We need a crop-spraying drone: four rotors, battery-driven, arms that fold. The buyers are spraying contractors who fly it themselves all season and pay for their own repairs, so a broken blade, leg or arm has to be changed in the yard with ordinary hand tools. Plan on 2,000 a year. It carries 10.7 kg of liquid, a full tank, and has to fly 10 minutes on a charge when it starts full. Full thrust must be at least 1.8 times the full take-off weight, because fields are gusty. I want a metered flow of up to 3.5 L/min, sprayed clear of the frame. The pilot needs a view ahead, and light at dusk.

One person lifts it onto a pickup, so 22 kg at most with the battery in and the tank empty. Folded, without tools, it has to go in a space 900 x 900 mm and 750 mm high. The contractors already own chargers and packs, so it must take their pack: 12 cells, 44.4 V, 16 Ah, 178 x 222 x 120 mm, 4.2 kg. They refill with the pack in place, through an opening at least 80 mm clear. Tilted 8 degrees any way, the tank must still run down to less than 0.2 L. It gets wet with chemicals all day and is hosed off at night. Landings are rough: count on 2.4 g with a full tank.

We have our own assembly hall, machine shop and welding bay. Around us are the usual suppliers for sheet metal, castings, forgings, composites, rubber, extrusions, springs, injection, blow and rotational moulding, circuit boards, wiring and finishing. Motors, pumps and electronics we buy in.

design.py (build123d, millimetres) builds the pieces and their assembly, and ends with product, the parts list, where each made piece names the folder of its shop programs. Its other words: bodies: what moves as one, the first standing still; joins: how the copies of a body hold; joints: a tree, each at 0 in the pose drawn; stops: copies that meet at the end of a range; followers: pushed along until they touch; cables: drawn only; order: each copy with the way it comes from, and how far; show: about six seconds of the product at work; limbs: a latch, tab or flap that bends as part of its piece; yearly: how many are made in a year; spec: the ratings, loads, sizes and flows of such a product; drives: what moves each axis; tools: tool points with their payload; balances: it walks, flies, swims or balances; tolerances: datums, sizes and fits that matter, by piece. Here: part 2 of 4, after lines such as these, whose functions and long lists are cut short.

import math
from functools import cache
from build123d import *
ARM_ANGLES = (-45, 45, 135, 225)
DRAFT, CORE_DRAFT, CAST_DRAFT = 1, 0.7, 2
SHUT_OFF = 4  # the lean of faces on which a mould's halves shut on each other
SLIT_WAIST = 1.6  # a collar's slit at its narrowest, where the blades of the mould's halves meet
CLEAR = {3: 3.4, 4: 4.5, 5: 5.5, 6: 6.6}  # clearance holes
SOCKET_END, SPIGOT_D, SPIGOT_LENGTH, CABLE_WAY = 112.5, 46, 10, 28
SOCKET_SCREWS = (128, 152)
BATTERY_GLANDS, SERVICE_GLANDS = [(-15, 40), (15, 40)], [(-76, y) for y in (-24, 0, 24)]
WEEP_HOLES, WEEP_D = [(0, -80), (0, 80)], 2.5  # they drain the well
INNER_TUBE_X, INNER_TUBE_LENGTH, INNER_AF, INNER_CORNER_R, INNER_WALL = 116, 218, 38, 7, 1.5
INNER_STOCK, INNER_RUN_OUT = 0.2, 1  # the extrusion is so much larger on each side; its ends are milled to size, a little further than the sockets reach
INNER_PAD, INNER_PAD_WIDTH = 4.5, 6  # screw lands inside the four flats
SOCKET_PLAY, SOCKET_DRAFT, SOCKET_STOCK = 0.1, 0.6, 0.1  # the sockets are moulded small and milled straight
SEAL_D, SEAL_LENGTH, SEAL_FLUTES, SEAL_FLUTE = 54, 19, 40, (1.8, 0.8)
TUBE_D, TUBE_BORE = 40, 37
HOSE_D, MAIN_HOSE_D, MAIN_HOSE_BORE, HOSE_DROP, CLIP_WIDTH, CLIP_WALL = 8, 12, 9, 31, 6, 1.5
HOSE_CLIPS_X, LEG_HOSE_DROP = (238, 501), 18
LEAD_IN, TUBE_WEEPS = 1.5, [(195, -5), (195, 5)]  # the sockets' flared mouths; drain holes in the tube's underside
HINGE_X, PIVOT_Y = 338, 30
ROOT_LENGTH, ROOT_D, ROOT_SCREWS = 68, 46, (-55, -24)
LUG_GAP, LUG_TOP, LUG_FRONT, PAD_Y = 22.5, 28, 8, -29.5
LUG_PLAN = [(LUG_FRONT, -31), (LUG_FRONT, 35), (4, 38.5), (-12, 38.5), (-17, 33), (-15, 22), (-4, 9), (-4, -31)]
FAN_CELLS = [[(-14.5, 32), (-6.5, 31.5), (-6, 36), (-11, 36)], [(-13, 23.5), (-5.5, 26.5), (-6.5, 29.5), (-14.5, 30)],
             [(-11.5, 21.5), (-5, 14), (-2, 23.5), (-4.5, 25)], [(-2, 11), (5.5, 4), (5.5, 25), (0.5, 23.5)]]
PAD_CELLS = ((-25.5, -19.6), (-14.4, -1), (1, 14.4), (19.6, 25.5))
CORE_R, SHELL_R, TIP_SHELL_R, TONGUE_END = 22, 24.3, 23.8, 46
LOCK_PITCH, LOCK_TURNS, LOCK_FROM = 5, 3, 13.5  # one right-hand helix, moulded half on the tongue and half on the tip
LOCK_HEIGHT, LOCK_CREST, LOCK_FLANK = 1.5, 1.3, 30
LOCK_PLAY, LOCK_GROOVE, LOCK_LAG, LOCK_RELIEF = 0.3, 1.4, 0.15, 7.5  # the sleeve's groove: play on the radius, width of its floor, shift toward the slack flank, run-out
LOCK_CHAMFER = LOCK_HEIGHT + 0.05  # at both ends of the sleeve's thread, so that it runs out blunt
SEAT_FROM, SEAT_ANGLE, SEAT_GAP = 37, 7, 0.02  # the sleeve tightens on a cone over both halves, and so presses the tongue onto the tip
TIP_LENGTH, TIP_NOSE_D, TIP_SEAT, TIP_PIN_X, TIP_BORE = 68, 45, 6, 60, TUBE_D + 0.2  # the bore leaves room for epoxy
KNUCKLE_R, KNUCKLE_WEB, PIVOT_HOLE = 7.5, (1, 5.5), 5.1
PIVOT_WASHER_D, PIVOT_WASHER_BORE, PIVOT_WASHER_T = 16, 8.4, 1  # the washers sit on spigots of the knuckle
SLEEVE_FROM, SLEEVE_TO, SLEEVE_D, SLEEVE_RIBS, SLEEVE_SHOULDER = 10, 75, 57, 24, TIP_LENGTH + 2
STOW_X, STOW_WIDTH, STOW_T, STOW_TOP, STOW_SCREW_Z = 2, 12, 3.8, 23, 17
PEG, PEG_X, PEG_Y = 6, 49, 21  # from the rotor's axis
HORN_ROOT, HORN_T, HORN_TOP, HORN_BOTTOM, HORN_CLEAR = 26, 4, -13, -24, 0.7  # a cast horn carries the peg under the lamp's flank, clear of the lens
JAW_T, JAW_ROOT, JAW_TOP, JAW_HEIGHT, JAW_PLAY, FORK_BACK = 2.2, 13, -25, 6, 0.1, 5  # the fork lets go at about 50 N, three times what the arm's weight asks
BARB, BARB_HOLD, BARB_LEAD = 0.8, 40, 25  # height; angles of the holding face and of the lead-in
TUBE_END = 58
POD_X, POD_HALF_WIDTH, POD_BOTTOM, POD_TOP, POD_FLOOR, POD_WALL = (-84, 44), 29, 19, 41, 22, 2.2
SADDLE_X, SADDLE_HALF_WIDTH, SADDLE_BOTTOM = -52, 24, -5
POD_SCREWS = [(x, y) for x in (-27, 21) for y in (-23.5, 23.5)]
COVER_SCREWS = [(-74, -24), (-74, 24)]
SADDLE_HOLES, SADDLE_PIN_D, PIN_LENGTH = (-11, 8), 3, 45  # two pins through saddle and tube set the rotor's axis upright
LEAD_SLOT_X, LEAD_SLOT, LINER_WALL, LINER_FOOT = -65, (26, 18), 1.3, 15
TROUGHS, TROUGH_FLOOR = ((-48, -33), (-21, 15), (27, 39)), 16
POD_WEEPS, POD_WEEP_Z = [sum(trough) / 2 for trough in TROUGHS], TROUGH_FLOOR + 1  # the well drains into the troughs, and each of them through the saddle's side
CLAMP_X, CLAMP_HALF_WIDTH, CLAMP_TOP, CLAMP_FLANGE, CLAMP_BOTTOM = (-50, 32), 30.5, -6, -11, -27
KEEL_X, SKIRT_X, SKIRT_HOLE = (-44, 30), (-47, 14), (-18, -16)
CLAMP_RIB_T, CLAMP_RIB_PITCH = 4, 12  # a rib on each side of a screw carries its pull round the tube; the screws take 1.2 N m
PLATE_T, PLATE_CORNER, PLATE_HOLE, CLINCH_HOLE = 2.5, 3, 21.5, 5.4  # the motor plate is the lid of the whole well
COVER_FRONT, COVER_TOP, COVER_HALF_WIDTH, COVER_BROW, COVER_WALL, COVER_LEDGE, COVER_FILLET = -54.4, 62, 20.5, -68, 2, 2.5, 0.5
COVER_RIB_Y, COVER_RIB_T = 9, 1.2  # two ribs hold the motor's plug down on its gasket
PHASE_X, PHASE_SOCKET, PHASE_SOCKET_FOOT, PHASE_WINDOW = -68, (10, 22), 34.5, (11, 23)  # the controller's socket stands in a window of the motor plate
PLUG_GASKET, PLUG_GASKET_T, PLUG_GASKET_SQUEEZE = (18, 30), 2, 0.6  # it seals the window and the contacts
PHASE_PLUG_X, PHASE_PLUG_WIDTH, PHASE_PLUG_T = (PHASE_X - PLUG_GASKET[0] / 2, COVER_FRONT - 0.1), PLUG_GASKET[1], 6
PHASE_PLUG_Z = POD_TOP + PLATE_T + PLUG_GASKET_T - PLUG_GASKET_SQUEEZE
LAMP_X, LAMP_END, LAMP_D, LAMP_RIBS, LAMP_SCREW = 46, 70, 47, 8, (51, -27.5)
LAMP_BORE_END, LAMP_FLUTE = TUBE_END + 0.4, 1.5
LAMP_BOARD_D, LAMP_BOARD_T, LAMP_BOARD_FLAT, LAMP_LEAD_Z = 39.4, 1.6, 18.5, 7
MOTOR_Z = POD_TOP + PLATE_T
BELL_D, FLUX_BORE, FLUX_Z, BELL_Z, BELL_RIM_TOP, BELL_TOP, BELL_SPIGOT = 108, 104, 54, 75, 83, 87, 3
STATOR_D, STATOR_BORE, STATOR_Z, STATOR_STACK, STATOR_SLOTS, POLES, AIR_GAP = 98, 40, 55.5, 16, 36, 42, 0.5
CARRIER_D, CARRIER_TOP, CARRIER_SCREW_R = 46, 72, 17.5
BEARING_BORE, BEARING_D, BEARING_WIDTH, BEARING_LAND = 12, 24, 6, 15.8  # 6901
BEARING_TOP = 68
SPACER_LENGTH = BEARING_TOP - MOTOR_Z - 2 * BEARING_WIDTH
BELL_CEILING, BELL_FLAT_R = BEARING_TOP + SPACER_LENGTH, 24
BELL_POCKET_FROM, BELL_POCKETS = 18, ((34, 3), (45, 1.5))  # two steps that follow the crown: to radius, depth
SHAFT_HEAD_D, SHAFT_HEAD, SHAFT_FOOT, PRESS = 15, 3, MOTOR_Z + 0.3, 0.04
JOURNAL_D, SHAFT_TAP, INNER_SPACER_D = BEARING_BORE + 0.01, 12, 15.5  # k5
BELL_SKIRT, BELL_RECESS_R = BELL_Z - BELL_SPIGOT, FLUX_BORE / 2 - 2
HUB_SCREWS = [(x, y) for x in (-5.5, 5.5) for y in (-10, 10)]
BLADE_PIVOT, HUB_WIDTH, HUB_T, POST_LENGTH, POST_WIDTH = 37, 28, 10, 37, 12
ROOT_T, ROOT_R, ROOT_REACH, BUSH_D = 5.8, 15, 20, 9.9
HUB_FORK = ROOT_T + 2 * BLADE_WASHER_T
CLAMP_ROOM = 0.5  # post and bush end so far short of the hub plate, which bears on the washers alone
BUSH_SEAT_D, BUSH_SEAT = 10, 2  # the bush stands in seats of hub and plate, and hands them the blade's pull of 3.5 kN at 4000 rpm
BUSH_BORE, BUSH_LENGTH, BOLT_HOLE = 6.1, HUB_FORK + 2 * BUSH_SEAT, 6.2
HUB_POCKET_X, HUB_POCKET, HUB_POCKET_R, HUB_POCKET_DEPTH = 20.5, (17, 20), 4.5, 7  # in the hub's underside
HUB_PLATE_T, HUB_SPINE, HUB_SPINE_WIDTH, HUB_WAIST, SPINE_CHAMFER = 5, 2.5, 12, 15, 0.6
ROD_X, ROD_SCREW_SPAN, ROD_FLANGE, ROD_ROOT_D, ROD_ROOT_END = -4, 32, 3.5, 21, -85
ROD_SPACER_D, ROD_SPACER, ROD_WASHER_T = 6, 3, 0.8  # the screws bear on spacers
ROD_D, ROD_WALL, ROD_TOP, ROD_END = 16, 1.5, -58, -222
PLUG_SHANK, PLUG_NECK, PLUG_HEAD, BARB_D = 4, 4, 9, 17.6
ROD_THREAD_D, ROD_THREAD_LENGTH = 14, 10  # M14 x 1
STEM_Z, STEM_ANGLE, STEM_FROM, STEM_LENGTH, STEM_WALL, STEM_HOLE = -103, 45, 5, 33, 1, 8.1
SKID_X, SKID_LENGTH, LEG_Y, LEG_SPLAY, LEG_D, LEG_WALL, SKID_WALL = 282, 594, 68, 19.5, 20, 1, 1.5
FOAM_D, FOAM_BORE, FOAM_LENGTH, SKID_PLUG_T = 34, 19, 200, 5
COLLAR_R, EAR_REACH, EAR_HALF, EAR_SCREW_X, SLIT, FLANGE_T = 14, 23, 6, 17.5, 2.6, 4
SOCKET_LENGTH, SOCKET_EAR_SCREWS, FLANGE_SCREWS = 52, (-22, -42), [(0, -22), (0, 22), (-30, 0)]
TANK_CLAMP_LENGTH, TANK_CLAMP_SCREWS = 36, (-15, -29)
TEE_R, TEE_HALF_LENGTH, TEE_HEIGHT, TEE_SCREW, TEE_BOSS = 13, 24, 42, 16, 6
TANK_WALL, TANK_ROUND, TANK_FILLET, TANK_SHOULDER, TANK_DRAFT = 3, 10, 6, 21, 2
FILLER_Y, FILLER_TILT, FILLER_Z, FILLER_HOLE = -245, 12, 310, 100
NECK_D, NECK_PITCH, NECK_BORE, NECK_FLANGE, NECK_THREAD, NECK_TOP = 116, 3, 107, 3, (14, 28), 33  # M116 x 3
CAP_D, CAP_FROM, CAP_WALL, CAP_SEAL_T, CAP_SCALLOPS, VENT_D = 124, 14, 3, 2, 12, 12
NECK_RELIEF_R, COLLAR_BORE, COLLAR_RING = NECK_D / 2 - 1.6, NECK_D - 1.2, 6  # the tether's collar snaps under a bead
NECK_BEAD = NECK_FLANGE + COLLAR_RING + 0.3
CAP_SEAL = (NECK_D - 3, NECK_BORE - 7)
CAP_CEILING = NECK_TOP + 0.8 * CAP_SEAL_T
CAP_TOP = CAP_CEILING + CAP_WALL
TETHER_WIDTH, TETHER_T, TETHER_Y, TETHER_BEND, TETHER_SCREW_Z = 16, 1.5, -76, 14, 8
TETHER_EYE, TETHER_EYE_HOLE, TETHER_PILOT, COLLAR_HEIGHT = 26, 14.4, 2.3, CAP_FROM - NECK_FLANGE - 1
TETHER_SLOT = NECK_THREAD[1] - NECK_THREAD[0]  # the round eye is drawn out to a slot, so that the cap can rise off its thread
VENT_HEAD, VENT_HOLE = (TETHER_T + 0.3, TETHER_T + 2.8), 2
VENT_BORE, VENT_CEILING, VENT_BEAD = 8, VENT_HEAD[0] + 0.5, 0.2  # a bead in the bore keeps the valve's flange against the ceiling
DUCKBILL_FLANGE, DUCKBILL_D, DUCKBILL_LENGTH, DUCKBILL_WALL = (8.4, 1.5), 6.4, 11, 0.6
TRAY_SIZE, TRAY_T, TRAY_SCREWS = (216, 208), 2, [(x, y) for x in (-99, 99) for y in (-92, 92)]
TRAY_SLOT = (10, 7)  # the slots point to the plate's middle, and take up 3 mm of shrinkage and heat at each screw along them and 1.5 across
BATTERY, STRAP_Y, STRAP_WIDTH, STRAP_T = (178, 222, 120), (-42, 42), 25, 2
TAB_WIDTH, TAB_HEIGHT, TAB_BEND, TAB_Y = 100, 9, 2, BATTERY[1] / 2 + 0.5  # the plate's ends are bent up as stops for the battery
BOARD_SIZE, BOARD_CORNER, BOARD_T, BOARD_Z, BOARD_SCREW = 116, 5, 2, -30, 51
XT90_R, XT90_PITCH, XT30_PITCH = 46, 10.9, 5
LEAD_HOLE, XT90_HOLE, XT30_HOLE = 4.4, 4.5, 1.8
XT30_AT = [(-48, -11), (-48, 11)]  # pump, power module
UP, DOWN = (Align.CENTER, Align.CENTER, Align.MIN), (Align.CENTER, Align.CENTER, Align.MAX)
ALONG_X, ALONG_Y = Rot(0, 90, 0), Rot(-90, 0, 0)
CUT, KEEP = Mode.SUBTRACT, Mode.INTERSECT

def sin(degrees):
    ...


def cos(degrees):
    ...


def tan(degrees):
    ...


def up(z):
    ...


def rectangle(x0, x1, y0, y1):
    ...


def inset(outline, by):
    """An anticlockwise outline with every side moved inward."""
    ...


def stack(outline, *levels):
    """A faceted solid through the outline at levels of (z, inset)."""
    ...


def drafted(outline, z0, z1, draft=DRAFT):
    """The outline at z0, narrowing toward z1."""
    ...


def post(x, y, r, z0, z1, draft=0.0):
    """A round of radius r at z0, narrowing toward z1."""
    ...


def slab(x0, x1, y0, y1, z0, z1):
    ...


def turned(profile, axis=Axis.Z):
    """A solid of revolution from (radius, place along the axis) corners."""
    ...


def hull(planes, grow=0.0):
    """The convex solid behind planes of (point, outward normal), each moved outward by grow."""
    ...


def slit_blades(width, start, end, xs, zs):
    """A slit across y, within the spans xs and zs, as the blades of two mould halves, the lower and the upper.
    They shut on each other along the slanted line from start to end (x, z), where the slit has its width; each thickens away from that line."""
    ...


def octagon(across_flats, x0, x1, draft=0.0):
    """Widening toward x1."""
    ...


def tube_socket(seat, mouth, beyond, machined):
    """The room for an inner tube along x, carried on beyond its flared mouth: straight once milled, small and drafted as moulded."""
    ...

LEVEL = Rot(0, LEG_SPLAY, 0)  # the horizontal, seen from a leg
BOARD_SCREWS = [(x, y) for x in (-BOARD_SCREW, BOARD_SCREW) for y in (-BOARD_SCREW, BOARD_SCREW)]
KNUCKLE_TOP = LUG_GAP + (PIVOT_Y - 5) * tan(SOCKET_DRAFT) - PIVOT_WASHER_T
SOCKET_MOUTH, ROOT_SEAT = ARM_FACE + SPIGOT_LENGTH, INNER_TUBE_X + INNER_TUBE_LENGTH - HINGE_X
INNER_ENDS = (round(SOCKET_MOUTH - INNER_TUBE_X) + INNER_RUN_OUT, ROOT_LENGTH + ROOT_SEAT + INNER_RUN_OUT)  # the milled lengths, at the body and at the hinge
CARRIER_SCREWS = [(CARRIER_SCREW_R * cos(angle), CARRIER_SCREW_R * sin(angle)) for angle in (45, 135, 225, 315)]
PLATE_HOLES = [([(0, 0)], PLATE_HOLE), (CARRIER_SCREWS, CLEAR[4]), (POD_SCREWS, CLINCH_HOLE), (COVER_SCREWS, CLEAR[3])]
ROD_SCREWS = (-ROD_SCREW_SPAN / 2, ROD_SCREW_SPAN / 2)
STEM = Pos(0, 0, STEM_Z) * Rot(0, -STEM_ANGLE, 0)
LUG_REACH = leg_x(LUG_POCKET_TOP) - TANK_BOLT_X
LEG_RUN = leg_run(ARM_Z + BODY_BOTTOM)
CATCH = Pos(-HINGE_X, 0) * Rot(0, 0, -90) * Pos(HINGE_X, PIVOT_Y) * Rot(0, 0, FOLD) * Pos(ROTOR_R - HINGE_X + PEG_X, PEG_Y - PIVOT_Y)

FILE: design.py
def make_hub():
    with BuildPart() as hub:
        with BuildSketch():
            SlotCenterToCenter(2 * BLADE_PIVOT, HUB_WIDTH)
        extrude(amount=HUB_T)
        with BuildSketch(Plane.XY.offset(HUB_T)):
            SlotOverall(POST_LENGTH, POST_WIDTH)
        extrude(amount=HUB_FORK - CLAMP_ROOM)
        with BuildSketch(), Locations((-HUB_POCKET_X, 0), (HUB_POCKET_X, 0)):
            RectangleRounded(*HUB_POCKET, HUB_POCKET_R)
        extrude(amount=HUB_POCKET_DEPTH, mode=CUT)
        Cylinder(SHAFT_HEAD_D / 2, SHAFT_HEAD + 0.5, align=UP, mode=CUT)
        with Locations(*HUB_SCREWS):
            Cylinder(CLEAR[4] / 2, HUB_T, align=UP, mode=CUT)
        with Locations((-BLADE_PIVOT, 0), (BLADE_PIVOT, 0)):
            Cylinder(3, HUB_T, align=UP, mode=CUT)  # M6
        with Locations((-BLADE_PIVOT, 0, HUB_T), (BLADE_PIVOT, 0, HUB_T)):
            Cylinder(BUSH_SEAT_D / 2, BUSH_SEAT, align=DOWN, mode=CUT)
    return hub.part


def make_hub_plate():
    with BuildPart() as plate:
        with BuildSketch():
            SlotCenterToCenter(2 * BLADE_PIVOT, HUB_WIDTH)
            with Locations((0, -HUB_WAIST / 2 - 10), (0, HUB_WAIST / 2 + 10)):
                SlotCenterToCenter(22, 20, mode=CUT)
        extrude(amount=HUB_PLATE_T)
        with BuildSketch(Plane.XY.offset(HUB_PLATE_T)):
            SlotCenterToCenter(2 * BLADE_PIVOT, HUB_SPINE_WIDTH)
        extrude(amount=HUB_SPINE)
        chamfer(plate.edges().group_by(Axis.Z)[-1], SPINE_CHAMFER)
        with Locations((-BLADE_PIVOT, 0), (BLADE_PIVOT, 0)):
            Cylinder(BUSH_SEAT_D / 2, BUSH_SEAT + CLAMP_ROOM, align=UP, mode=CUT)
            Cylinder(BOLT_HOLE / 2, HUB_PLATE_T + HUB_SPINE, align=UP, mode=CUT)
    return plate.part


def ring(outside, bore, length):
    with BuildPart() as part:
        Cylinder(outside / 2, length, align=UP)
        Cylinder(bore / 2, length, align=UP, mode=CUT)
    return part.part


def make_blade_bush():
    return ring(BUSH_D, BUSH_BORE, BUSH_LENGTH)


# ---------------------------------------------------------------- motor, in the pod's coordinates
def make_carrier():
    with BuildPart() as carrier:
        add(turned([(BEARING_D / 2 + 0.4, MOTOR_Z), (CARRIER_D / 2, MOTOR_Z), (CARRIER_D / 2, STATOR_Z), (STATOR_BORE / 2 - 0.03, STATOR_Z),
                    (STATOR_BORE / 2 - 0.03, CARRIER_TOP - 0.5), (STATOR_BORE / 2 - 0.53, CARRIER_TOP), (PLATE_HOLE / 2, CARRIER_TOP),
                    (PLATE_HOLE / 2, BEARING_TOP), (BEARING_D / 2, BEARING_TOP), (BEARING_D / 2, MOTOR_Z + 0.4)]))
        add([post(x, y, 2, MOTOR_Z, MOTOR_Z + 9) for x, y in CARRIER_SCREWS], mode=CUT)  # M4
        add([post(x, y, 1.65, MOTOR_Z, MOTOR_Z + 10.5) for x, y in CARRIER_SCREWS], mode=CUT)
    return carrier.part


def bell_profile():
    """The spigot, which is knurled for the flux ring, with its shoulder; and the crown."""
    r, spigot = BELL_D / 2, FLUX_BORE / 2 + PRESS
    return ([(spigot - 0.4, BELL_SKIRT), (spigot, BELL_SKIRT + 0.4), (spigot, BELL_Z), (r, BELL_Z)],
            [(r, BELL_Z + 4), (r - 1, BELL_Z + 5), (r - 1, BELL_RIM_TOP - 1), (r - 2, BELL_RIM_TOP), (BELL_FLAT_R, BELL_TOP)])


def make_bell_cap():
    spigot, crown = bell_profile()
    with BuildPart() as cap:
        add(turned([(BEARING_BORE / 2, BELL_CEILING), (BELL_RECESS_R, BELL_CEILING), (BELL_RECESS_R, BELL_SKIRT), *spigot, *crown, (BEARING_BORE / 2, BELL_TOP)]))
        add([post(y, x, 2, BELL_CEILING, BELL_TOP) for x, y in HUB_SCREWS], mode=CUT)  # M4
        for reach, depth in BELL_POCKETS:
            with BuildSketch(Plane.XY.offset(BELL_CEILING)):
                Circle(reach)
                Circle(BELL_POCKET_FROM, mode=CUT)
            extrude(amount=depth, mode=CUT)
    return cap.part


def make_flux_ring():
    return ring(BELL_D, FLUX_BORE, BELL_Z - FLUX_Z)


def make_shaft():
    r, seat, head = JOURNAL_D / 2, (BEARING_BORE + PRESS) / 2, SHAFT_HEAD_D / 2 - 0.02
    with BuildPart() as shaft:
        add(turned([(0, SHAFT_FOOT), (r - 0.5, SHAFT_FOOT), (r, SHAFT_FOOT + 0.5), (r, BELL_CEILING), (seat, BELL_CEILING), (seat, BELL_TOP),
                    (head, BELL_TOP), (head, BELL_TOP + SHAFT_HEAD - 0.5), (head - 0.5, BELL_TOP + SHAFT_HEAD), (0, BELL_TOP + SHAFT_HEAD)]))
        add([post(0, 0, 2.5, SHAFT_FOOT, SHAFT_FOOT + SHAFT_TAP), post(0, 0, 2.1, SHAFT_FOOT, SHAFT_FOOT + SHAFT_TAP + 3)], mode=CUT)  # M5
    return shaft.part


def make_inner_spacer():
    return ring(INNER_SPACER_D, BEARING_BORE + 0.1, SPACER_LENGTH)


def make_outer_spacer():
    return ring(BEARING_D - 0.1, PLATE_HOLE, SPACER_LENGTH)


def make_motor_plate():
    with BuildPart() as plate:
        with BuildSketch():
            with Locations((sum(POD_X) / 2, 0)):
                RectangleRounded(POD_X[1] - POD_X[0], 2 * POD_HALF_WIDTH, PLATE_CORNER)
            with Locations((PHASE_X, 0)):
                RectangleRounded(*PHASE_WINDOW, PLATE_T / 2, mode=CUT)
            for holes, d in PLATE_HOLES:
                with Locations(*holes):
                    Circle(d / 2, mode=CUT)
        extrude(amount=PLATE_T)
    return plate.part


def make_plug_gasket():
    with BuildPart() as gasket:
        with BuildSketch():
            RectangleRounded(*PLUG_GASKET, PLATE_CORNER)
            RectangleRounded(*PHASE_WINDOW, PLATE_T / 2, mode=CUT)
        extrude(amount=PLUG_GASKET_T)
    return gasket.part


# ---------------------------------------------------------------- pod
def chamfered(x0, x1, half, corner):
    return [(x0 + corner, -half), (x1 - corner, -half), (x1, corner - half), (x1, half - corner), (x1 - corner, half), (x0 + corner, half), (x0, half - corner), (x0, corner - half)]


def tube_bed():
    return ALONG_X * post(0, 0, TUBE_D / 2 + 0.02, POD_X[0] - 1, POD_X[1] + 1)


@cache
def make_pod_base(machined=True):
    plan = chamfered(*POD_X, POD_HALF_WIDTH, 3)
    with BuildPart() as room:  # for the speed controller
        add(drafted(inset(plan, POD_WALL - 0.4), POD_TOP, POD_FLOOR, CAST_DRAFT + 0.5))
        add([drafted(rectangle(x0, x1, side * 18 - 2.8, side * 18 + 2.8), POD_FLOOR + 1, TROUGH_FLOOR, 4) for x0, x1 in TROUGHS for side in (-1, 1)])
        add([*(post(x, y, 4.6, POD_TOP + 1, 15, -CAST_DRAFT - 0.5) for x, y in POD_SCREWS), *(post(x, y, 3.4, POD_TOP + 1, 15, -CAST_DRAFT - 0.5) for x, y in COVER_SCREWS)], mode=CUT)
    with BuildPart() as base:
        add(drafted(plan, POD_TOP, POD_BOTTOM, CAST_DRAFT - 0.5))
        add(drafted(rectangle(SADDLE_X, POD_X[1] - 1.5, -SADDLE_HALF_WIDTH, SADDLE_HALF_WIDTH), POD_BOTTOM + 1, SADDLE_BOTTOM, CAST_DRAFT - 0.5))
        add([room.part, tube_bed(), drafted(rectangle(*POD_X, -TUBE_D / 2 - 0.02, TUBE_D / 2 + 0.02), 0, SADDLE_BOTTOM - 1, -4)], mode=CUT)
        add([drafted(rectangle(x - 3.6, x + 3.6, y - 11, y + 11), SADDLE_BOTTOM - 1, POD_BOTTOM, CAST_DRAFT) for x, y in POD_SCREWS], mode=CUT)
        add([post(x, y, 2.3, POD_BOTTOM - 1, POD_TOP + 1, -CAST_DRAFT) for x, y in POD_SCREWS], mode=CUT)
        add([post(x, y, 1.35, POD_TOP, POD_TOP - 8.5, CAST_DRAFT) for x, y in COVER_SCREWS], mode=CUT)
        add([post(x, y, 2, POD_BOTTOM - 0.1, POD_TOP - 11, 3) for x, y in COVER_SCREWS], mode=CUT)
        with BuildSketch(Plane.XY.offset(POD_FLOOR + 1)):
            with Locations((LEAD_SLOT_X, 0)):
                SlotOverall(*LEAD_SLOT)
        extrude(amount=-8, taper=4, mode=CUT)
        if machined:
            add([ALONG_Y * post(x, 0, SADDLE_PIN_D / 2, -30, 30) for x in SADDLE_HOLES], mode=CUT)
            add([ALONG_Y * post(x, -POD_WEEP_Z, WEEP_D / 2, side * (SADDLE_HALF_WIDTH - 5), side * POD_HALF_WIDTH) for x in POD_WEEPS for side in (-1, 1)], mode=CUT)
    return base.part


def clamp_bed():
    """The room of the tube, and beyond it that of the lamp's lens."""
    tube, lens = TUBE_D / 2 + 0.02, LAMP_D / 2 + LAMP_FLUTE + HORN_CLEAR
    with BuildPart() as bed:
        add(turned([(0, POD_X[0]), (tube, POD_X[0]), (tube, LAMP_X - 3), (lens, LAMP_X - HORN_CLEAR), (lens, TUBE_END), (0, TUBE_END)], Axis.X))
        add(drafted(rectangle(CLAMP_X[1] + 3, LAMP_END, 0, CLAMP_HALF_WIDTH + 4), CLAMP_TOP, HORN_TOP, 45))  # the horn's back falls away under the lens
    return bed.part


@cache
def make_pod_clamp(machined=True):
    keel = [(19.5, CLAMP_FLANGE + 0.5), (11, CLAMP_BOTTOM)]
    lean = lambda z: (JAW_TOP - z) * tan(CAST_DRAFT - 0.5)
    front, flank = PEG_X + PEG / 2, PEG_Y + PEG / 2
    with BuildPart() as clamp:
        add([stack(rectangle(back, front, flank - width, flank), (CLAMP_TOP, lean(CLAMP_TOP)), (foot, lean(foot)))
             for back, width, foot in ((HORN_ROOT, HORN_T, HORN_BOTTOM), (front - PEG, PEG, JAW_TOP - JAW_HEIGHT))])
        add(drafted(chamfered(*CLAMP_X, CLAMP_HALF_WIDTH, 3), CLAMP_TOP, CLAMP_FLANGE, CAST_DRAFT + 1))
        for k, (half, z) in enumerate(keel):
            with BuildSketch(Plane.XY.offset(z)):
                Polygon(*rectangle(KEEL_X[0] + 2 * k, KEEL_X[1] - 2 * k, -half, half), align=None)
        loft(ruled=True)
        for side in (-1, 1):
            with BuildSketch(Plane.XY.offset(CLAMP_FLANGE + 0.5)):
                Polygon(*rectangle(*SKIRT_X, side * 28.6 - 1.4, side * 28.6 + 1.4), align=None)
            with BuildSketch(Plane.XY.offset(CLAMP_BOTTOM + 2)):
                Polygon(*rectangle(SKIRT_X[0] + 5, SKIRT_X[1] - 5, side * 28.6 - 0.8, side * 28.6 + 0.8), align=None)
            loft(ruled=True)
        for x in sorted({x + side * CLAMP_RIB_PITCH / 2 for x, _ in POD_SCREWS for side in (-1, 1)}):
            for z, thickness, half in ((CLAMP_FLANGE + 0.5, CLAMP_RIB_T, 28.6), (CLAMP_BOTTOM + 1, CLAMP_RIB_T - 1.1, 13)):
                with BuildSketch(Plane.XY.offset(z)), Locations((x, 0)):
                    Rectangle(thickness, 2 * half)
            loft(ruled=True)
        add([clamp_bed(), *(post(x, y, 2.25, CLAMP_FLANGE, CLAMP_TOP + 1, -4) for x, y in POD_SCREWS)], mode=CUT)
        if machined:
            add([post(ROD_X + x, 0, 1.5, CLAMP_BOTTOM, 0) for x in ROD_SCREWS], mode=CUT)  # M3
            add([ALONG_Y * post(SKIRT_HOLE[0], -SKIRT_HOLE[1], 1.5, side * 26, side * 32) for side in (-1, 1)], mode=CUT)
    return clamp.part


def plug_notch():
    """The way of the motor's plug through the cover's front."""
    half = PHASE_PLUG_WIDTH / 2 + 0.2
    return drafted(rectangle(COVER_FRONT - 8, COVER_FRONT + 1, -half, half), PHASE_PLUG_Z + PHASE_PLUG_T + 0.2, MOTOR_Z, -SHUT_OFF)


def make_pod_cover():
    back, front, plug_top = POD_X[0], COVER_FRONT, PHASE_PLUG_Z + PHASE_PLUG_T
    hump = [((0, 0, COVER_TOP), (0, 0, 1)), ((back + 0.3, 0, MOTOR_Z), (-1, 0, tan(3))), ((front - 0.3, 0, MOTOR_Z), (1, 0, tan(3))), ((COVER_BROW, 0, COVER_TOP), (1, 0, 1)),
            ((0, COVER_HALF_WIDTH, MOTOR_Z), (0, 1, tan(2))), ((0, -COVER_HALF_WIDTH, MOTOR_Z), (0, -1, tan(2)))]
    hollow = hull([*hump, ((0, 0, MOTOR_Z - 5), (0, 0, -1))], -COVER_WALL)
    with BuildPart() as room:  # three bays with round corners, open to each other under the ribs
        add(hollow)
        add([stack(rectangle(back, front, y - COVER_RIB_T / 2, y + COVER_RIB_T / 2), *((z, (plug_top - z) * tan(CORE_DRAFT)) for z in (MOTOR_Z - 5, COVER_TOP)))
             for y in (-COVER_RIB_Y, COVER_RIB_Y)], mode=CUT)
        fillet(room.edges().filter_by_position(Axis.Z, MOTOR_Z, COVER_TOP), COVER_FILLET)
        add(hollow & slab(back, front, -COVER_RIB_Y - 3, COVER_RIB_Y + 3, MOTOR_Z - 5, plug_top))
    with BuildPart() as cover:
        add(hull([*hump, ((0, 0, MOTOR_Z), (0, 0, -1))]))
        add(drafted(chamfered(back, front, POD_HALF_WIDTH, 3), MOTOR_Z, MOTOR_Z + COVER_LEDGE, 3))
        add([room.part, *(post(x, y, 1.6, MOTOR_Z, MOTOR_Z + COVER_LEDGE) for x, y in COVER_SCREWS)], mode=CUT)
        add(plug_notch(), mode=CUT)
    return cover.part


def make_lead_liner():
    """It lines the slots of pod and tube, keeps the leads off their edges and shuts the slit between them."""
    length, width = LEAD_SLOT
    with BuildPart() as liner:
        for grow, z, amount, taper, mode in ((1.5, POD_FLOOR, LINER_WALL, 3, Mode.ADD), (0.2, POD_FLOOR, LINER_FOOT - POD_FLOOR, DRAFT, Mode.ADD),
                                             (-LINER_WALL, LINER_FOOT, POD_FLOOR + LINER_WALL - LINER_FOOT, -DRAFT, CUT)):
            with BuildSketch(Plane.XY.offset(z)), Locations((LEAD_SLOT_X, 0)):
                SlotOverall(length + 2 * grow, width + 2 * grow)
            extrude(amount=amount, taper=taper, mode=mode)
    return liner.part


def lens_slit():
    """The core's blade and the cavity's."""
    ear, end = 4 - LAMP_SCREW[1], TUBE_END - 1
    return [ALONG_X * blade for blade in slit_blades(SLIT_WAIST, (LAMP_D / 2, end), (ear, LAMP_X), (19, ear + 1), (LAMP_X, end))]


@cache
def make_lamp_lens(machined=True):
    r, seat, (screw_x, screw_z) = LAMP_D / 2, TUBE_END + LAMP_BOARD_T, LAMP_SCREW
    with BuildPart() as lens:
        add(turned([(TUBE_D / 2 - 0.02, LAMP_X), (r, LAMP_X), (r - 0.4, LAMP_END - 3), (r - 2.5, LAMP_END), (18, LAMP_END), (16.5, LAMP_END - 2.5), (0, LAMP_END - 2.5),
                    (0, LAMP_END - 5), (18.2, LAMP_END - 5), (18.4, seat), (TUBE_D / 2 - 0.18, seat)], Axis.X))
        flute = ALONG_X * drafted(rectangle(-2.4, 2.4, r - LAMP_FLUTE, r + LAMP_FLUTE), LAMP_X, LAMP_END - 4)
        add([Rot(360 * (k + 0.5) / LAMP_RIBS, 0, 0) * flute for k in range(LAMP_RIBS)])
        add(ALONG_X * drafted(rectangle(r - 2, -screw_z + 4, -4.5, 4.5), LAMP_X, screw_x + 4.5))
        add(slab(LAMP_BORE_END, seat + 0.5, -6, 6, LAMP_BOARD_FLAT + 0.15, TUBE_D / 2 + 1))  # keys the board
        for blade in lens_slit():
            add(blade, mode=CUT)
        if machined:
            add([ALONG_X * post(0, 0, TUBE_D / 2, LAMP_X, LAMP_BORE_END), ALONG_Y * post(screw_x, -screw_z, CLEAR[3] / 2, -6, 6)], mode=CUT)
    return lens.part


def make_lamp_board():
    with BuildPart() as board:
        Cylinder(LAMP_BOARD_D / 2, LAMP_BOARD_T, align=UP)
        split(bisect_by=Plane.YZ.offset(-LAMP_BOARD_FLAT))
    return board.part


# ---------------------------------------------------------------- arm and fold
def inner_tube_bore():
    """The inside of the extrusion: eight sides, four of them with a land for screws."""
    flat, land, half = INNER_AF / 2 + INNER_STOCK - INNER_WALL, INNER_AF / 2 - INNER_PAD, INNER_PAD_WIDTH / 2
    quarter = [(land, -half), (land, half), (flat, half + 0.5), (flat, 5.6), (flat - 1.2, 8.3), (8.3, flat - 1.2), (5.6, flat), (half + 0.5, flat)]
    return [(x * cos(a) - y * sin(a), x * sin(a) + y * cos(a)) for a in (0, 90, 180, 270) for x, y in quarter]


def inner_tube_holes():
    """Place along the tube and angle from the top, for each M3."""
    return [*((x - INNER_TUBE_X, 0) for x in SOCKET_SCREWS), *((HINGE_X + x - INNER_TUBE_X, angle) for x in ROOT_SCREWS for angle in (0, 90, 180, 270))]


def make_inner_tube():
    with BuildPart() as tube:
        add([octagon(INNER_AF, 0, INNER_TUBE_LENGTH), octagon(INNER_AF + 2 * INNER_STOCK, INNER_ENDS[0], INNER_TUBE_LENGTH - INNER_ENDS[1])])
        with BuildSketch(Plane.YZ):
            Polygon(*inner_tube_bore(), align=None)
        extrude(amount=INNER_TUBE_LENGTH, mode=CUT)
        add([Rot(angle, 0, 0) * post(x, 0, 1.5, 10, INNER_AF) for x, angle in inner_tube_holes()], mode=CUT)
        add([post(x - INNER_TUBE_X, y, WEEP_D / 2, -10, -INNER_AF) for x, y in TUBE_WEEPS], mode=CUT)
    return tube.part


def make_root_seal():
    r, spigot = SEAL_D / 2, SPIGOT_D / 2 - 0.8
    with BuildPart() as seal:
        add(turned([(spigot, 0), (r, 0), (r - 0.3, SEAL_LENGTH - 2), (r - 2, SEAL_LENGTH), (0, SEAL_LENGTH), (0, SPIGOT_LENGTH), (spigot - 0.2, SPIGOT_LENGTH)], Axis.X))
        flute = ALONG_X * drafted(rectangle(-SEAL_FLUTE[0] / 2, SEAL_FLUTE[0] / 2, r - SEAL_FLUTE[1], r + 1), 4, SEAL_LENGTH, -DRAFT)
        add([Rot(360 * k / SEAL_FLUTES, 0, 0) * flute for k in range(SEAL_FLUTES)], mode=CUT)
        add(octagon(INNER_AF - 0.5, SEAL_LENGTH + 1, SPIGOT_LENGTH - 1, DRAFT), mode=CUT)
    return seal.part


def seat_r(x):
    return SHELL_R - (x - SEAT_FROM) * tan(SEAT_ANGLE)


def seat_x(r):
    return SEAT_FROM + (SHELL_R - r) / tan(SEAT_ANGLE)


def lock_helix(top_r, top_width, start, half_turns):
    """Half turns of a trapezoid round x, from the underside at start; the even ones lie on the +y side."""
    foot_r = TIP_SHELL_R - 0.3
    foot_width = top_width + 2 * (top_r - foot_r) * tan(LOCK_FLANK)
    with BuildPart() as half_turn:
        with BuildLine() as path:
            Helix(LOCK_PITCH, LOCK_PITCH / 2, SHELL_R)
        with BuildSketch(Plane.XZ):
            Polygon((foot_r, -foot_width / 2), (top_r, -top_width / 2), (top_r, top_width / 2), (foot_r, foot_width / 2), align=None)
        sweep(path=path.wire(), is_frenet=True)
    return [ALONG_X * up(start + k * LOCK_PITCH / 2) * Rot(0, 0, 180 * k) * half_turn.part for k in range(half_turns)]


def lock_ridges():
    return lock_helix(SHELL_R + LOCK_HEIGHT, LOCK_CREST, LOCK_FROM, 2 * LOCK_TURNS)


def lug_gap(x0, x1, y0):
    """The room between the lugs from y0 on; it opens toward +y."""
    return ALONG_Y * drafted(rectangle(x0, x1, -LUG_GAP, LUG_GAP), 0, 80, -SOCKET_DRAFT) & slab(-100, 100, y0, 80, -40, 40)


def swing_room():
    """The room of the outer half; its back is the butt face."""
    with BuildPart() as swing:
        add([ALONG_X * post(0, 0, CORE_R + SEAT_GAP, -2, 60), lug_gap(-2, 60, 0)])
        split(bisect_by=Plane(origin=(0, -CORE_R, 0), z_dir=(1, tan(CORE_DRAFT), 0)))
    return swing.part


def root_bore(machined):
    """The inner tube's socket and the way for the cables."""
    with BuildPart() as bore:
        add([tube_socket(ROOT_SEAT, -ROOT_LENGTH, 30, machined), ALONG_X * post(0, 0, CABLE_WAY / 2 + 1, ROOT_SEAT - 1, 1, DRAFT)])
    return bore.part

@cache
def make_hinge_root(machined=True):
    r = ROOT_D / 2
    with BuildPart() as tongue:
        add(turned([(0, 0), (SHELL_R, 0), (SHELL_R, SEAT_FROM), (seat_r(TONGUE_END), TONGUE_END), (0, TONGUE_END)], Axis.X))
        split(bisect_by=Plane.XZ)
        add(lock_ridges()[1::2])
    with BuildPart() as lugs:
        lean = LUG_TOP * tan(DRAFT)
        add(stack(LUG_PLAN, (-LUG_TOP, lean), (0, 0), (LUG_TOP, lean)))
        add([lug_gap(-25, 12, 13), slab(-10, 12, PAD_Y - 5, PAD_Y, -30, 30)], mode=CUT)
        add([ALONG_Y * drafted(rectangle(-1.5, 5.5, z0, z1), PAD_Y - 0.1, -8) for z0, z1 in PAD_CELLS], mode=CUT)
        add([drafted(cell, side * (LUG_TOP + 0.1), side * (LUG_TOP - 2.5), 3) for cell in FAN_CELLS for side in (-1, 1)], mode=CUT)
        add([ALONG_Y * post(STOW_X, z, 1.2, PAD_Y, PAD_Y + 8) for z in (-STOW_SCREW_Z, STOW_SCREW_Z)], mode=CUT)
    with BuildPart() as root:
        add(turned([(0, -ROOT_LENGTH), (r + 0.8, -ROOT_LENGTH), (r + 0.8, 2 - ROOT_LENGTH), (r, 3 - ROOT_LENGTH), (r, 0), (0, 0)], Axis.X))
        add([lugs.part, tongue.part, post(sum(ROOT_SCREWS) / 2, 0, 7.5, r - 2, r + 1.5, 5)])
        add([post(x, 0, 3.6, side * (r - 1), side * (r + 0.2), 5) for x in ROOT_SCREWS for side in (-1, 1)])
        add([swing_room(), root_bore(machined), slab(-KNUCKLE_R - 1, 1, PIVOT_Y - KNUCKLE_R - 0.6, PIVOT_Y, -9, 9)], mode=CUT)
        add([post(x, 0, CLEAR[3] / 2, -r - 1, r + 1) for x in ROOT_SCREWS], mode=CUT)
        if machined:
            add([post(0, PIVOT_Y, PIVOT_HOLE / 2, -LUG_TOP, LUG_TOP), *(ALONG_Y * post(x, 0, CLEAR[3] / 2, -r - 1, r + 1) for x in ROOT_SCREWS)], mode=CUT)
    return root.part


@cache
def make_hinge_tip(machined=True):
    nose, mouth = TIP_NOSE_D / 2, (TIP_BORE if machined else TIP_BORE - SOCKET_STOCK) / 2
    bore = mouth if machined else mouth - (TIP_LENGTH - TIP_SEAT) * tan(SOCKET_DRAFT)
    with BuildPart() as bed:  # where the tongue lies
        with BuildSketch(Plane.YZ):
            Polygon((-30, -30), (0.7, -30), (0.1, -CORE_R + 2), (0.1, CORE_R - 2), (0.7, 30), (-30, 30), align=None)
        extrude(amount=TIP_LENGTH)
        add(turned([(CORE_R, 0), (40, 0), (40, TONGUE_END + 3), (CORE_R, TONGUE_END + 0.3)], Axis.X), mode=KEEP)
    with BuildPart() as tip:
        add(turned([(0, 0), (CORE_R, 0), (CORE_R, LUG_FRONT + 0.5), (TIP_SHELL_R, LUG_FRONT + 2), *((r, seat_x(r)) for r in (TIP_SHELL_R, nose)),
                    (nose, TIP_LENGTH), (0, TIP_LENGTH)], Axis.X))
        add(lock_ridges()[::2])
        add(bed.part, mode=CUT)
        for side in (-1, 1):
            add([post(0, PIVOT_Y, KNUCKLE_R, 0, side * KNUCKLE_TOP, DRAFT), drafted(rectangle(*KNUCKLE_WEB, 5, PIVOT_Y), 0, side * (KNUCKLE_TOP - 0.5)),
                 post(0, PIVOT_Y, PIVOT_WASHER_BORE / 2 - 0.05, side * KNUCKLE_TOP, side * (KNUCKLE_TOP + PIVOT_WASHER_T - 0.2), DRAFT)])
        add([slab(-8, 8, PIVOT_Y + KNUCKLE_R - 2.4, 40, z - 1.5, z + 1.5) for z in (-14, -7, 0, 7, 14)], mode=CUT)
        add(turned([(0, -1), (TUBE_BORE / 2 - 0.2, -1), (TUBE_BORE / 2, TIP_SEAT), (bore, TIP_SEAT), (mouth, TIP_LENGTH), (0, TIP_LENGTH)], Axis.X), mode=CUT)
        if machined:
            add([post(0, PIVOT_Y, PIVOT_HOLE / 2, -LUG_TOP, LUG_TOP), post(TIP_PIN_X, 0, 2, -nose, nose)], mode=CUT)
        else:
            add([post(0, PIVOT_Y, 2.45, side * (KNUCKLE_TOP + PIVOT_WASHER_T), 0, SOCKET_DRAFT) for side in (-1, 1)], mode=CUT)
    return tip.part


@cache
def make_sleeve(machined=True):
    r, nose, floor = SLEEVE_D / 2, TIP_NOSE_D / 2 + 0.25, SHELL_R + LOCK_HEIGHT + LOCK_PLAY
    bore, clear, relief = SHELL_R + LOCK_PLAY, SHELL_R + LOCK_PLAY + LOCK_CHAMFER, SEAT_FROM - LOCK_RELIEF
    with BuildPart() as sleeve:
        add(turned([(SHELL_R + LOCK_PLAY - 0.02, SLEEVE_FROM), (r, SLEEVE_FROM), (r - 0.6, 49), (r - 3, 63), (r - 3.2, SLEEVE_TO - 1.5), (r - 4.5, SLEEVE_TO),
                    (TUBE_D / 2 + 0.5, SLEEVE_TO), (TUBE_D / 2 + 0.65, SLEEVE_SHOULDER), (nose, SLEEVE_SHOULDER),
                    *((seat_r(x) + SEAT_GAP, x) for x in (TONGUE_END + 1, SEAT_FROM))], Axis.X))
        grip = ALONG_X * drafted(rectangle(-2.2, 2.2, r - 2, r + 0.9), SLEEVE_FROM, 47, CORE_DRAFT)
        add([Rot(360 * k / SLEEVE_RIBS, 0, 0) * grip for k in range(SLEEVE_RIBS)])
        if machined:
            add(turned([(0, SLEEVE_FROM), (clear, SLEEVE_FROM), (bore, SLEEVE_FROM + LOCK_CHAMFER), (bore, relief - LOCK_CHAMFER), (clear, relief), (clear, SEAT_FROM), (0, SEAT_FROM)], Axis.X), mode=CUT)
            for groove in lock_helix(floor, LOCK_GROOVE, LOCK_FROM + LOCK_LAG - LOCK_PITCH, 2 * LOCK_TURNS + 4):
                add(groove, mode=CUT)
    return sleeve.part


def stow_t(z):
    return STOW_T - (z - JAW_TOP) * tan(SOCKET_DRAFT)


def make_stowage_clip():
    """A strip on the hinge's side, whose foot is a fork with two barbed jaws and a stop between them. The origin is the middle of the peg that it holds."""
    inner, outer, crest = PEG / 2 + JAW_PLAY, PEG / 2 + JAW_PLAY + JAW_T, PEG / 2 - BARB
    hook = -PEG / 2 - BARB / tan(BARB_HOLD)
    tip = hook - 0.4 - (outer - 1.2 - crest) / tan(BARB_LEAD)
    jaw = [(crest - 0.6, PEG / 2), (crest - 0.6, JAW_ROOT), (inner, JAW_ROOT), (inner, -PEG / 2 + JAW_PLAY / tan(BARB_HOLD)), (crest, hook), (crest, hook - 0.4), (outer - 1.2, tip), (outer, tip)]
    from_fold = CATCH.inverse()
    left, right = STOW_X - STOW_WIDTH / 2, STOW_X + STOW_WIDTH / 2
    foot = [tuple((from_fold * Pos(x, y)).position)[:2] for x, y in ((right, PAD_Y - STOW_T), (right, PAD_Y), (left, PAD_Y))]
    with BuildPart() as clip:
        with BuildSketch(Plane.XY.offset(JAW_TOP)) as fork:
            Polygon(*((-u, v) for u, v in reversed(jaw)), *jaw, (outer, JAW_ROOT), (outer + 8, JAW_ROOT), *foot, (-outer, JAW_ROOT + FORK_BACK), align=None)
            fillet(fork.vertices().filter_by_position(Axis.Y, JAW_ROOT - 0.1, JAW_ROOT + 0.1), 0.6)
        extrude(amount=-JAW_HEIGHT, taper=SOCKET_DRAFT)
        for z in (JAW_TOP, STOW_TOP):
            with BuildSketch(Plane(from_fold * up(z))):
                lean = STOW_T - stow_t(z)
                Polygon(*rectangle(left + lean, right - lean, PAD_Y - stow_t(z), PAD_Y), align=None)
        loft(ruled=True)
        add([from_fold * ALONG_Y * post(STOW_X, z, 1.6, PAD_Y - STOW_T - 1, PAD_Y + 1) for z in (-STOW_SCREW_Z, STOW_SCREW_Z)], mode=CUT)
    return clip.part


def hose_clip(tube, drop):
    """An elastic band that is stretched over a tube along x, with an eye for the hose under it."""
    with BuildPart() as clip:
        with BuildSketch(Plane.YZ):
            Circle(tube / 2 + CLIP_WALL)
            with Locations((0, -drop / 2 - 2)):
                Rectangle(3, drop - 4)
            with Locations((0, -drop)):
                Circle(HOSE_D / 2 + CLIP_WALL + 0.2)
                Circle(HOSE_D / 2 + 0.1, mode=CUT)
            Circle(tube / 2 - 0.5, mode=CUT)
        extrude(amount=CLIP_WIDTH / 2, both=True, taper=DRAFT)
    return clip.part


def make_arm_clip():
    return hose_clip(TUBE_D, HOSE_DROP)


def make_leg_clip():
    return hose_clip(LEG_D, LEG_HOSE_DROP)


# ---------------------------------------------------------------- nozzle rod, about its own axis
def make_rod_root():
    r, floor = ROD_ROOT_D / 2, ROD_TOP + PLUG_HEAD
    with BuildPart() as root:
        with BuildSketch(Plane.XY.offset(CLAMP_BOTTOM)):
            SlotOverall(ROD_SCREW_SPAN + 12, ROD_ROOT_D + 1)
        extrude(amount=-ROD_FLANGE, taper=3)
        add(post(0, 0, r, CLAMP_BOTTOM - 1, ROD_ROOT_END, 0.6))
        add([post(0, 0, ROD_D / 2 - 0.3, floor, ROD_ROOT_END), post(0, 0, 6, CLAMP_BOTTOM, floor + 4, DRAFT),
             *(post(x, 0, ROD_SPACER_D / 2, CLAMP_BOTTOM, CLAMP_BOTTOM - ROD_FLANGE) for x in ROD_SCREWS)], mode=CUT)
    return root.part


def make_rod():
    with BuildPart() as rod:
        add(post(0, 0, ROD_D / 2, ROD_TOP, ROD_END))
        add([post(0, 0, ROD_D / 2 - ROD_WALL, ROD_TOP, ROD_END), post(0, 0, ROD_THREAD_D / 2, ROD_END, ROD_END + ROD_THREAD_LENGTH + 2),
             STEM * post(0, 0, STEM_HOLE / 2, 0, 20)], mode=CUT)
    return rod.part


def plug_profile():
    """The shank, the neck that is welded to the rod, and the back of the barb."""
    r = ROD_D / 2 - ROD_WALL - 0.05
    return [(r - 0.5, -PLUG_SHANK), (r, 0.5 - PLUG_SHANK), (r, 0), (ROD_D / 2, 0), (ROD_D / 2, PLUG_NECK), (BARB_D / 2, PLUG_NECK), (BARB_D / 2, PLUG_NECK + 1)]


def make_rod_plug():  # its barb holds the rod in the silicone root
    with BuildPart() as plug:
        add(turned([(0, -PLUG_SHANK), *plug_profile(), (ROD_D / 2 - 1, PLUG_HEAD), (0, PLUG_HEAD)]))
    return plug.part


def make_stem():
    return ring(HOSE_D, HOSE_D - 2 * STEM_WALL, STEM_LENGTH)


# ---------------------------------------------------------------- landing gear: z up the leg, x outward
def make_leg():
    with BuildPart() as leg:
        add(post(0, 0, LEG_D / 2, LEG_D / 2, LEG_RUN + 10))
        add(post(0, 0, LEG_D / 2 - LEG_WALL, 0, LEG_RUN + 10), mode=CUT)
        split(bisect_by=Plane(Pos(0, 0, LEG_RUN) * LEVEL), keep=Keep.BOTTOM)
    return leg.part


def make_skid():
    return ring(LEG_D, LEG_D - 2 * SKID_WALL, SKID_LENGTH)


def make_skid_sleeve():
    return ring(FOAM_D, FOAM_BORE, FOAM_LENGTH)


def make_skid_plug():
    r, grip = FOAM_D / 2, LEG_D / 2 - SKID_WALL + 0.5
    with BuildPart() as plug:
        add(turned([(0, SKID_PLUG_T), (r - 1.5, SKID_PLUG_T), (r - 0.1, SKID_PLUG_T - 1.5), (r, 0), (grip, 0), (grip - 0.2, -12), (grip - 1.2, -14), (4.5, -14), (4.2, 0), (0, 0)]))
    return plug.part


def ear_half(z):
    return EAR_HALF + z * tan(CORE_DRAFT)


def collar_core(length):
    """The bore as moulded and the slit: the core's pin and blade, and the cavity's blade."""
    lower, upper = slit_blades(SLIT_WAIST, (LEG_D / 2 - 0.5, -length), (EAR_REACH - 0.5, -EAR_REACH * tan(LEG_SPLAY)), (5, EAR_REACH + 1), (-length, 0))
    return [post(0, 0, LEG_D / 2 - 0.1, 6, -length - 1, CORE_DRAFT), upper, lower]


def leg_collar(length, plan, gussets, ear_screws, holes, hole_d, machined):
    """A slit collar with two ears, hanging from a level flange."""
    above = 18
    with BuildPart() as flange:
        add(drafted(plan, above, -length))
        add(LEVEL * slab(-80, 80, -80, 80, -FLANGE_T, 0), mode=KEEP)
    with BuildPart() as collar:
        add([post(0, 0, COLLAR_R + above * tan(CORE_DRAFT), above, -length, CORE_DRAFT), *gussets,
             drafted(rectangle(8, EAR_REACH, -ear_half(above), ear_half(above)), above, -length + 2, CORE_DRAFT)])
        split(bisect_by=Plane(LEVEL), keep=Keep.BOTTOM)
        add(flange.part)
        for core in collar_core(length):
            add(core, mode=CUT)
        if machined:
            add([post(0, 0, LEG_D / 2, above, -length), *(LEVEL * post(x, y, hole_d / 2, 0, -FLANGE_T) for x, y in holes),
                 *(ALONG_Y * post(EAR_SCREW_X, -z, CLEAR[3] / 2, -8, 8) for z in ear_screws)], mode=CUT)
    return collar.part


def gusset(reach, y, depth):
    """A rib under the flange, from the collar inward."""
    with BuildPart() as web:
        add(drafted(rectangle(-reach, -4, y - 1.7, y + 1.7), 18, -depth, CORE_DRAFT))
        split(bisect_by=Plane(origin=(-reach, 0, reach * tan(LEG_SPLAY) - FLANGE_T), z_dir=(depth, 0, reach - 14)))
    return web.part


@cache
def make_leg_socket(machined=True):
    plan = [(-35, -9.5), (-8, -28.5), (5, -28.5), (8, -12), (8, 12), (5, 28.5), (-8, 28.5), (-35, 9.5)]
    return leg_collar(SOCKET_LENGTH, plan, [gusset(33, y, 30) for y in (-6.4, 6.4)], SOCKET_EAR_SCREWS, FLANGE_SCREWS, CLEAR[4], machined)


@cache
def make_tank_clamp(machined=True):
    plan = [(-41, -8), (-36.5, -12.5), (-3, -12.5), (-3, 12.5), (-36.5, 12.5), (-41, 8)]
    return leg_collar(TANK_CLAMP_LENGTH, plan, [gusset(35.5, y, 32) for y in (-8.5, 8.5)], TANK_CLAMP_SCREWS, [(-LUG_REACH, 0)], CLEAR[6], machined)


def tee_cores():
    """The cores of the skid's bore, and of the leg's bore with the slit."""
    bore = LEG_D / 2 - 0.1
    return [ALONG_Y * post(0, 0, bore, TEE_HALF_LENGTH + 1, -TEE_HALF_LENGTH - 1, CORE_DRAFT), post(0, 0, bore, TEE_HEIGHT + 1, 0, CORE_DRAFT),
            drafted(rectangle(-SLIT / 2, SLIT / 2, -TEE_HALF_LENGTH - 2, TEE_HALF_LENGTH + 2), TEE_HEIGHT + 1, 0, CORE_DRAFT)]


@cache
def make_skid_tee(machined=True):
    r, bore = TEE_R, LEG_D / 2
    with BuildPart() as tee:
        add(ALONG_Y * turned([(0, -TEE_HALF_LENGTH), (bore + 0.3, -TEE_HALF_LENGTH), (r, 1 - TEE_HALF_LENGTH), (r, TEE_HALF_LENGTH - 1), (bore + 0.3, TEE_HALF_LENGTH), (0, TEE_HALF_LENGTH)]))
        add(turned([(0, 0), (r - 0.3, 0), (r - 0.3, TEE_HEIGHT - 5), (r + 1, TEE_HEIGHT - 3.5), (r + 1, TEE_HEIGHT - 1), (bore + 0.3, TEE_HEIGHT), (0, TEE_HEIGHT)]))
        for y in (-TEE_SCREW, TEE_SCREW):
            add([ALONG_X * post(-TEE_SCREW, y, 5, 0, side * TEE_BOSS, 2) for side in (-1, 1)])
            add([ALONG_X * post(-TEE_SCREW, y, CLEAR[3] / 2, 0, side * (TEE_BOSS + 1), -DRAFT) for side in (-1, 1)], mode=CUT)
        for core in tee_cores():
            add(core, mode=CUT)
        if machined:
            add(ALONG_Y * post(0, 0, bore, -30, 30), mode=CUT)
            add(post(0, 0, bore, 3, TEE_HEIGHT + 1), mode=CUT)
    return tee.part


# ---------------------------------------------------------------- filler and battery plate; z from the tank's nose
def neck_profile():
    """The turned outside, from the mouth down to the flange."""
    r, lead = NECK_D / 2, NECK_THREAD[1]
    return [(r - 1.9, NECK_TOP), (r - 1.9, lead + 1), (r, lead - 1), (r, NECK_BEAD), (NECK_RELIEF_R, NECK_BEAD), (NECK_RELIEF_R, NECK_FLANGE)]


def make_neck(machined=True):
    r, bore, hole, lead = NECK_D / 2, NECK_BORE / 2, FILLER_HOLE / 2 - 0.2, NECK_THREAD[1]
    outside = neck_profile()[::-1] if machined else [(r + 0.6, NECK_FLANGE), (r + 0.2, lead - 1), (r - 1.7, lead + 1), (r - 1.8, NECK_TOP)]
    with BuildPart() as neck:
        add(turned([(hole - 3, -TANK_WALL), (hole - 0.1, -TANK_WALL), (hole, 0), (CAP_D / 2, 0), (CAP_D / 2, NECK_FLANGE), *outside,
                    (bore, NECK_TOP), (bore - 0.5, NECK_FLANGE), (hole - 2.9, NECK_FLANGE)]))
    return neck.part


@cache
def make_cap(machined=True):
    r, minor = CAP_D / 2, NECK_D / 2 - 0.54 * NECK_PITCH
    with BuildPart() as cap:
        add(turned([(minor + 0.2, CAP_FROM), (r, CAP_FROM), (r - 0.5, CAP_TOP - 3), (r - 3.5, CAP_TOP), (VENT_D / 2, CAP_TOP), (VENT_D / 2, CAP_CEILING), (minor - 0.1, CAP_CEILING)]))
        add([Rot(0, 0, 360 * (k + 0.5) / CAP_SCALLOPS) * post(r + 18.4, 0, 20, CAP_FROM + 5, CAP_TOP + 1, -2) for k in range(CAP_SCALLOPS)], mode=CUT)
        with BuildSketch(Plane.XY.offset(CAP_TOP)) as panels:
            Circle(r - 12)
            Circle(19, mode=CUT)
            with PolarLocations(r / 2, 3, -90):
                Rectangle(r, TETHER_WIDTH + 4, mode=CUT)
            fillet(panels.vertices(), 3)
        extrude(amount=-1, mode=CUT)
        if machined:
            add(post(0, 0, NECK_D / 2, CAP_FROM, NECK_THREAD[1] + 1), mode=CUT)
    return cap.part


def make_cap_seal():
    return ring(*CAP_SEAL, CAP_SEAL_T)


def make_vent():
    """A breather whose bead snaps under the cap's top; its head holds the tether's eye, and its bore a one-way valve."""
    bore, under_flange = VENT_BORE / 2, VENT_CEILING - DUCKBILL_FLANGE[1]
    stem, eye, (head, top) = VENT_D / 2, TETHER_EYE_HOLE / 2 - 0.2, VENT_HEAD
    bead = [(stem - 0.6, -CAP_WALL - 3), (stem + 0.4, -CAP_WALL - 0.7), (stem + 0.4, -CAP_WALL - 0.1), (stem, -CAP_WALL - 0.1)]
    with BuildPart() as vent:
        add(turned([(4.2, -CAP_WALL - 3), *bead, (stem, 0), (eye, 0), (eye, head), (TETHER_EYE / 2, head), (TETHER_EYE / 2, top - 1), (TETHER_EYE / 2 - 1, top),
                    (VENT_HOLE / 2, top), (VENT_HOLE / 2, VENT_CEILING), (bore, VENT_CEILING), (bore, under_flange), (bore - VENT_BEAD, under_flange - 0.3), (bore, under_flange - 1.3)]))
    return vent.part


def make_tether_collar(machined=True):
    height = COLLAR_HEIGHT
    with BuildPart() as collar:
        add([post(0, 0, CAP_D / 2 - 1, 0, COLLAR_RING, DRAFT), drafted(rectangle(-11, 11, TETHER_Y, -NECK_D / 2 - 1), 0, height)])
        add([post(0, 0, COLLAR_BORE / 2, 0, height, DRAFT), *(drafted(rectangle(x - 2.9, x + 2.9, TETHER_Y + 2.5, -CAP_D / 2), 0, height - 2.5) for x in (-5.6, 5.6))], mode=CUT)
        if machined:
            add(ALONG_Y * post(0, NECK_FLANGE - TETHER_SCREW_Z, TETHER_PILOT / 2, TETHER_Y - 1, TETHER_Y + 10), mode=CUT)
    return collar.part


def make_tether():
    """From the eye under the vent, over the cap's rim and down to the collar; z from the cap's top."""
    foot, knee = NECK_FLANGE - CAP_TOP, TETHER_Y + TETHER_BEND
    with BuildPart() as tether:
        with BuildSketch(Plane.YZ):
            with BuildLine():
                Polyline((knee, 0), (0, 0), (0, TETHER_T), (knee, TETHER_T))
                CenterArc((knee, -TETHER_BEND), TETHER_BEND + TETHER_T, 90, 90)
                Polyline((TETHER_Y - TETHER_T, -TETHER_BEND), (TETHER_Y - TETHER_T, foot), (TETHER_Y, foot), (TETHER_Y, -TETHER_BEND))
                CenterArc((knee, -TETHER_BEND), TETHER_BEND, 90, 90)
            make_face()
        extrude(amount=TETHER_WIDTH / 2, both=True)
        for width, mode in ((TETHER_EYE, Mode.ADD), (TETHER_EYE_HOLE, CUT)):
            with BuildSketch(), Locations((0, TETHER_SLOT / 2)):
                SlotCenterToCenter(TETHER_SLOT, width, rotation=90)
            extrude(amount=TETHER_T, mode=mode)
        add(ALONG_Y * post(0, CAP_TOP - TETHER_SCREW_Z, 1.6, TETHER_Y - 3, TETHER_Y + 1), mode=CUT)
    return tether.part


def tray_plan(reach):
    """The battery plate with its tabs lying flat, out to y = reach."""
    with BuildSketch() as plan:
        RectangleRounded(*TRAY_SIZE, 10)
        Rectangle(TAB_WIDTH, 2 * reach)
        for x, y in TRAY_SCREWS:
            with Locations((x, y)):
                SlotOverall(*TRAY_SLOT, rotation=math.degrees(math.atan2(y, x)), mode=CUT)
        with Locations(*[(side * (BATTERY[0] + STRAP_T) / 2, y) for side in (-1, 1) for y in STRAP_Y]):
            SlotOverall(STRAP_WIDTH + 6, 2 * STRAP_T, rotation=90, mode=CUT)
        for side in (-1, 1):
            with Locations(*[(side * 42, 25 * k) for k in range(-3, 4)]):
                SlotOverall(74, 15, rotation=side * 30, mode=CUT)
    return plan.sketch


def make_battery_plate():
    knee, top = (TAB_Y - TAB_BEND, TRAY_T + TAB_BEND), TRAY_T + TAB_HEIGHT
    with BuildPart() as plate:
        with BuildSketch(Plane.YZ):
            with BuildLine():
                CenterArc(knee, TAB_BEND, -90, 90)
                Polyline((TAB_Y, knee[1]), (TAB_Y, top), (TAB_Y + TRAY_T, top), (TAB_Y + TRAY_T, knee[1]))
                CenterArc(knee, TAB_BEND + TRAY_T, -90, 90)
                Line((knee[0], 0), (knee[0], TRAY_T))
            make_face()
        extrude(amount=TAB_WIDTH / 2, both=True)
        mirror(about=Plane.XZ)
        extrude(tray_plan(knee[0]), amount=TRAY_T)
    return plate.part


def make_distribution_board():
    with BuildPart() as board:
        with BuildSketch():
            RectangleRounded(BOARD_SIZE, BOARD_SIZE, BOARD_CORNER)
            with Locations(*BOARD_SCREWS):
                Circle(1.6, mode=CUT)
            with Locations(*BATTERY_GLANDS):
                Circle(LEAD_HOLE / 2, mode=CUT)
            with PolarLocations(XT90_R, 4, ARM_ANGLES[0]), GridLocations(0, XT90_PITCH, 1, 2):
                Circle(XT90_HOLE / 2, mode=CUT)
            with Locations(*XT30_AT), GridLocations(0, XT30_PITCH, 1, 2):
                Circle(XT30_HOLE / 2, mode=CUT)
        extrude(amount=BOARD_T)
    return board.part


# ---------------------------------------------------------------- bought parts
def screw(d, length, head_d, head_h, key, domed):
    with BuildPart() as part:
        crown = [(head_d / 2, 0.15 * head_h), (0.42 * head_d, 0.6 * head_h), (0.24 * head_d, head_h)] if domed else [(head_d / 2, 0.9 * head_h), (0.45 * head_d, head_h)]
        add(turned([(0, -length), (0.38 * d, -length), (d / 2, 0.12 * d - length), (d / 2, 0), (head_d / 2, 0), *crown, (0, head_h)]))
        with BuildSketch(Plane.XY.offset(head_h)):
            RegularPolygon(key / 2, 6, major_radius=False)
        extrude(amount=-0.55 * head_h, mode=CUT)
    return part.part


def make_cap_screw(d, length):  # ISO 4762
    return screw(d, length, {3: 5.5, 4: 7, 5: 8.5, 6: 10}[d], d, {3: 2.5, 4: 3, 5: 4, 6: 5}[d], False)


def make_button_screw(d, length):  # ISO 7380
    return screw(d, length, {3: 5.7, 4: 7.6, 5: 9.5, 6: 10.5}[d], 0.55 * d, {3: 2, 4: 2.5, 5: 3, 6: 4}[d], True)
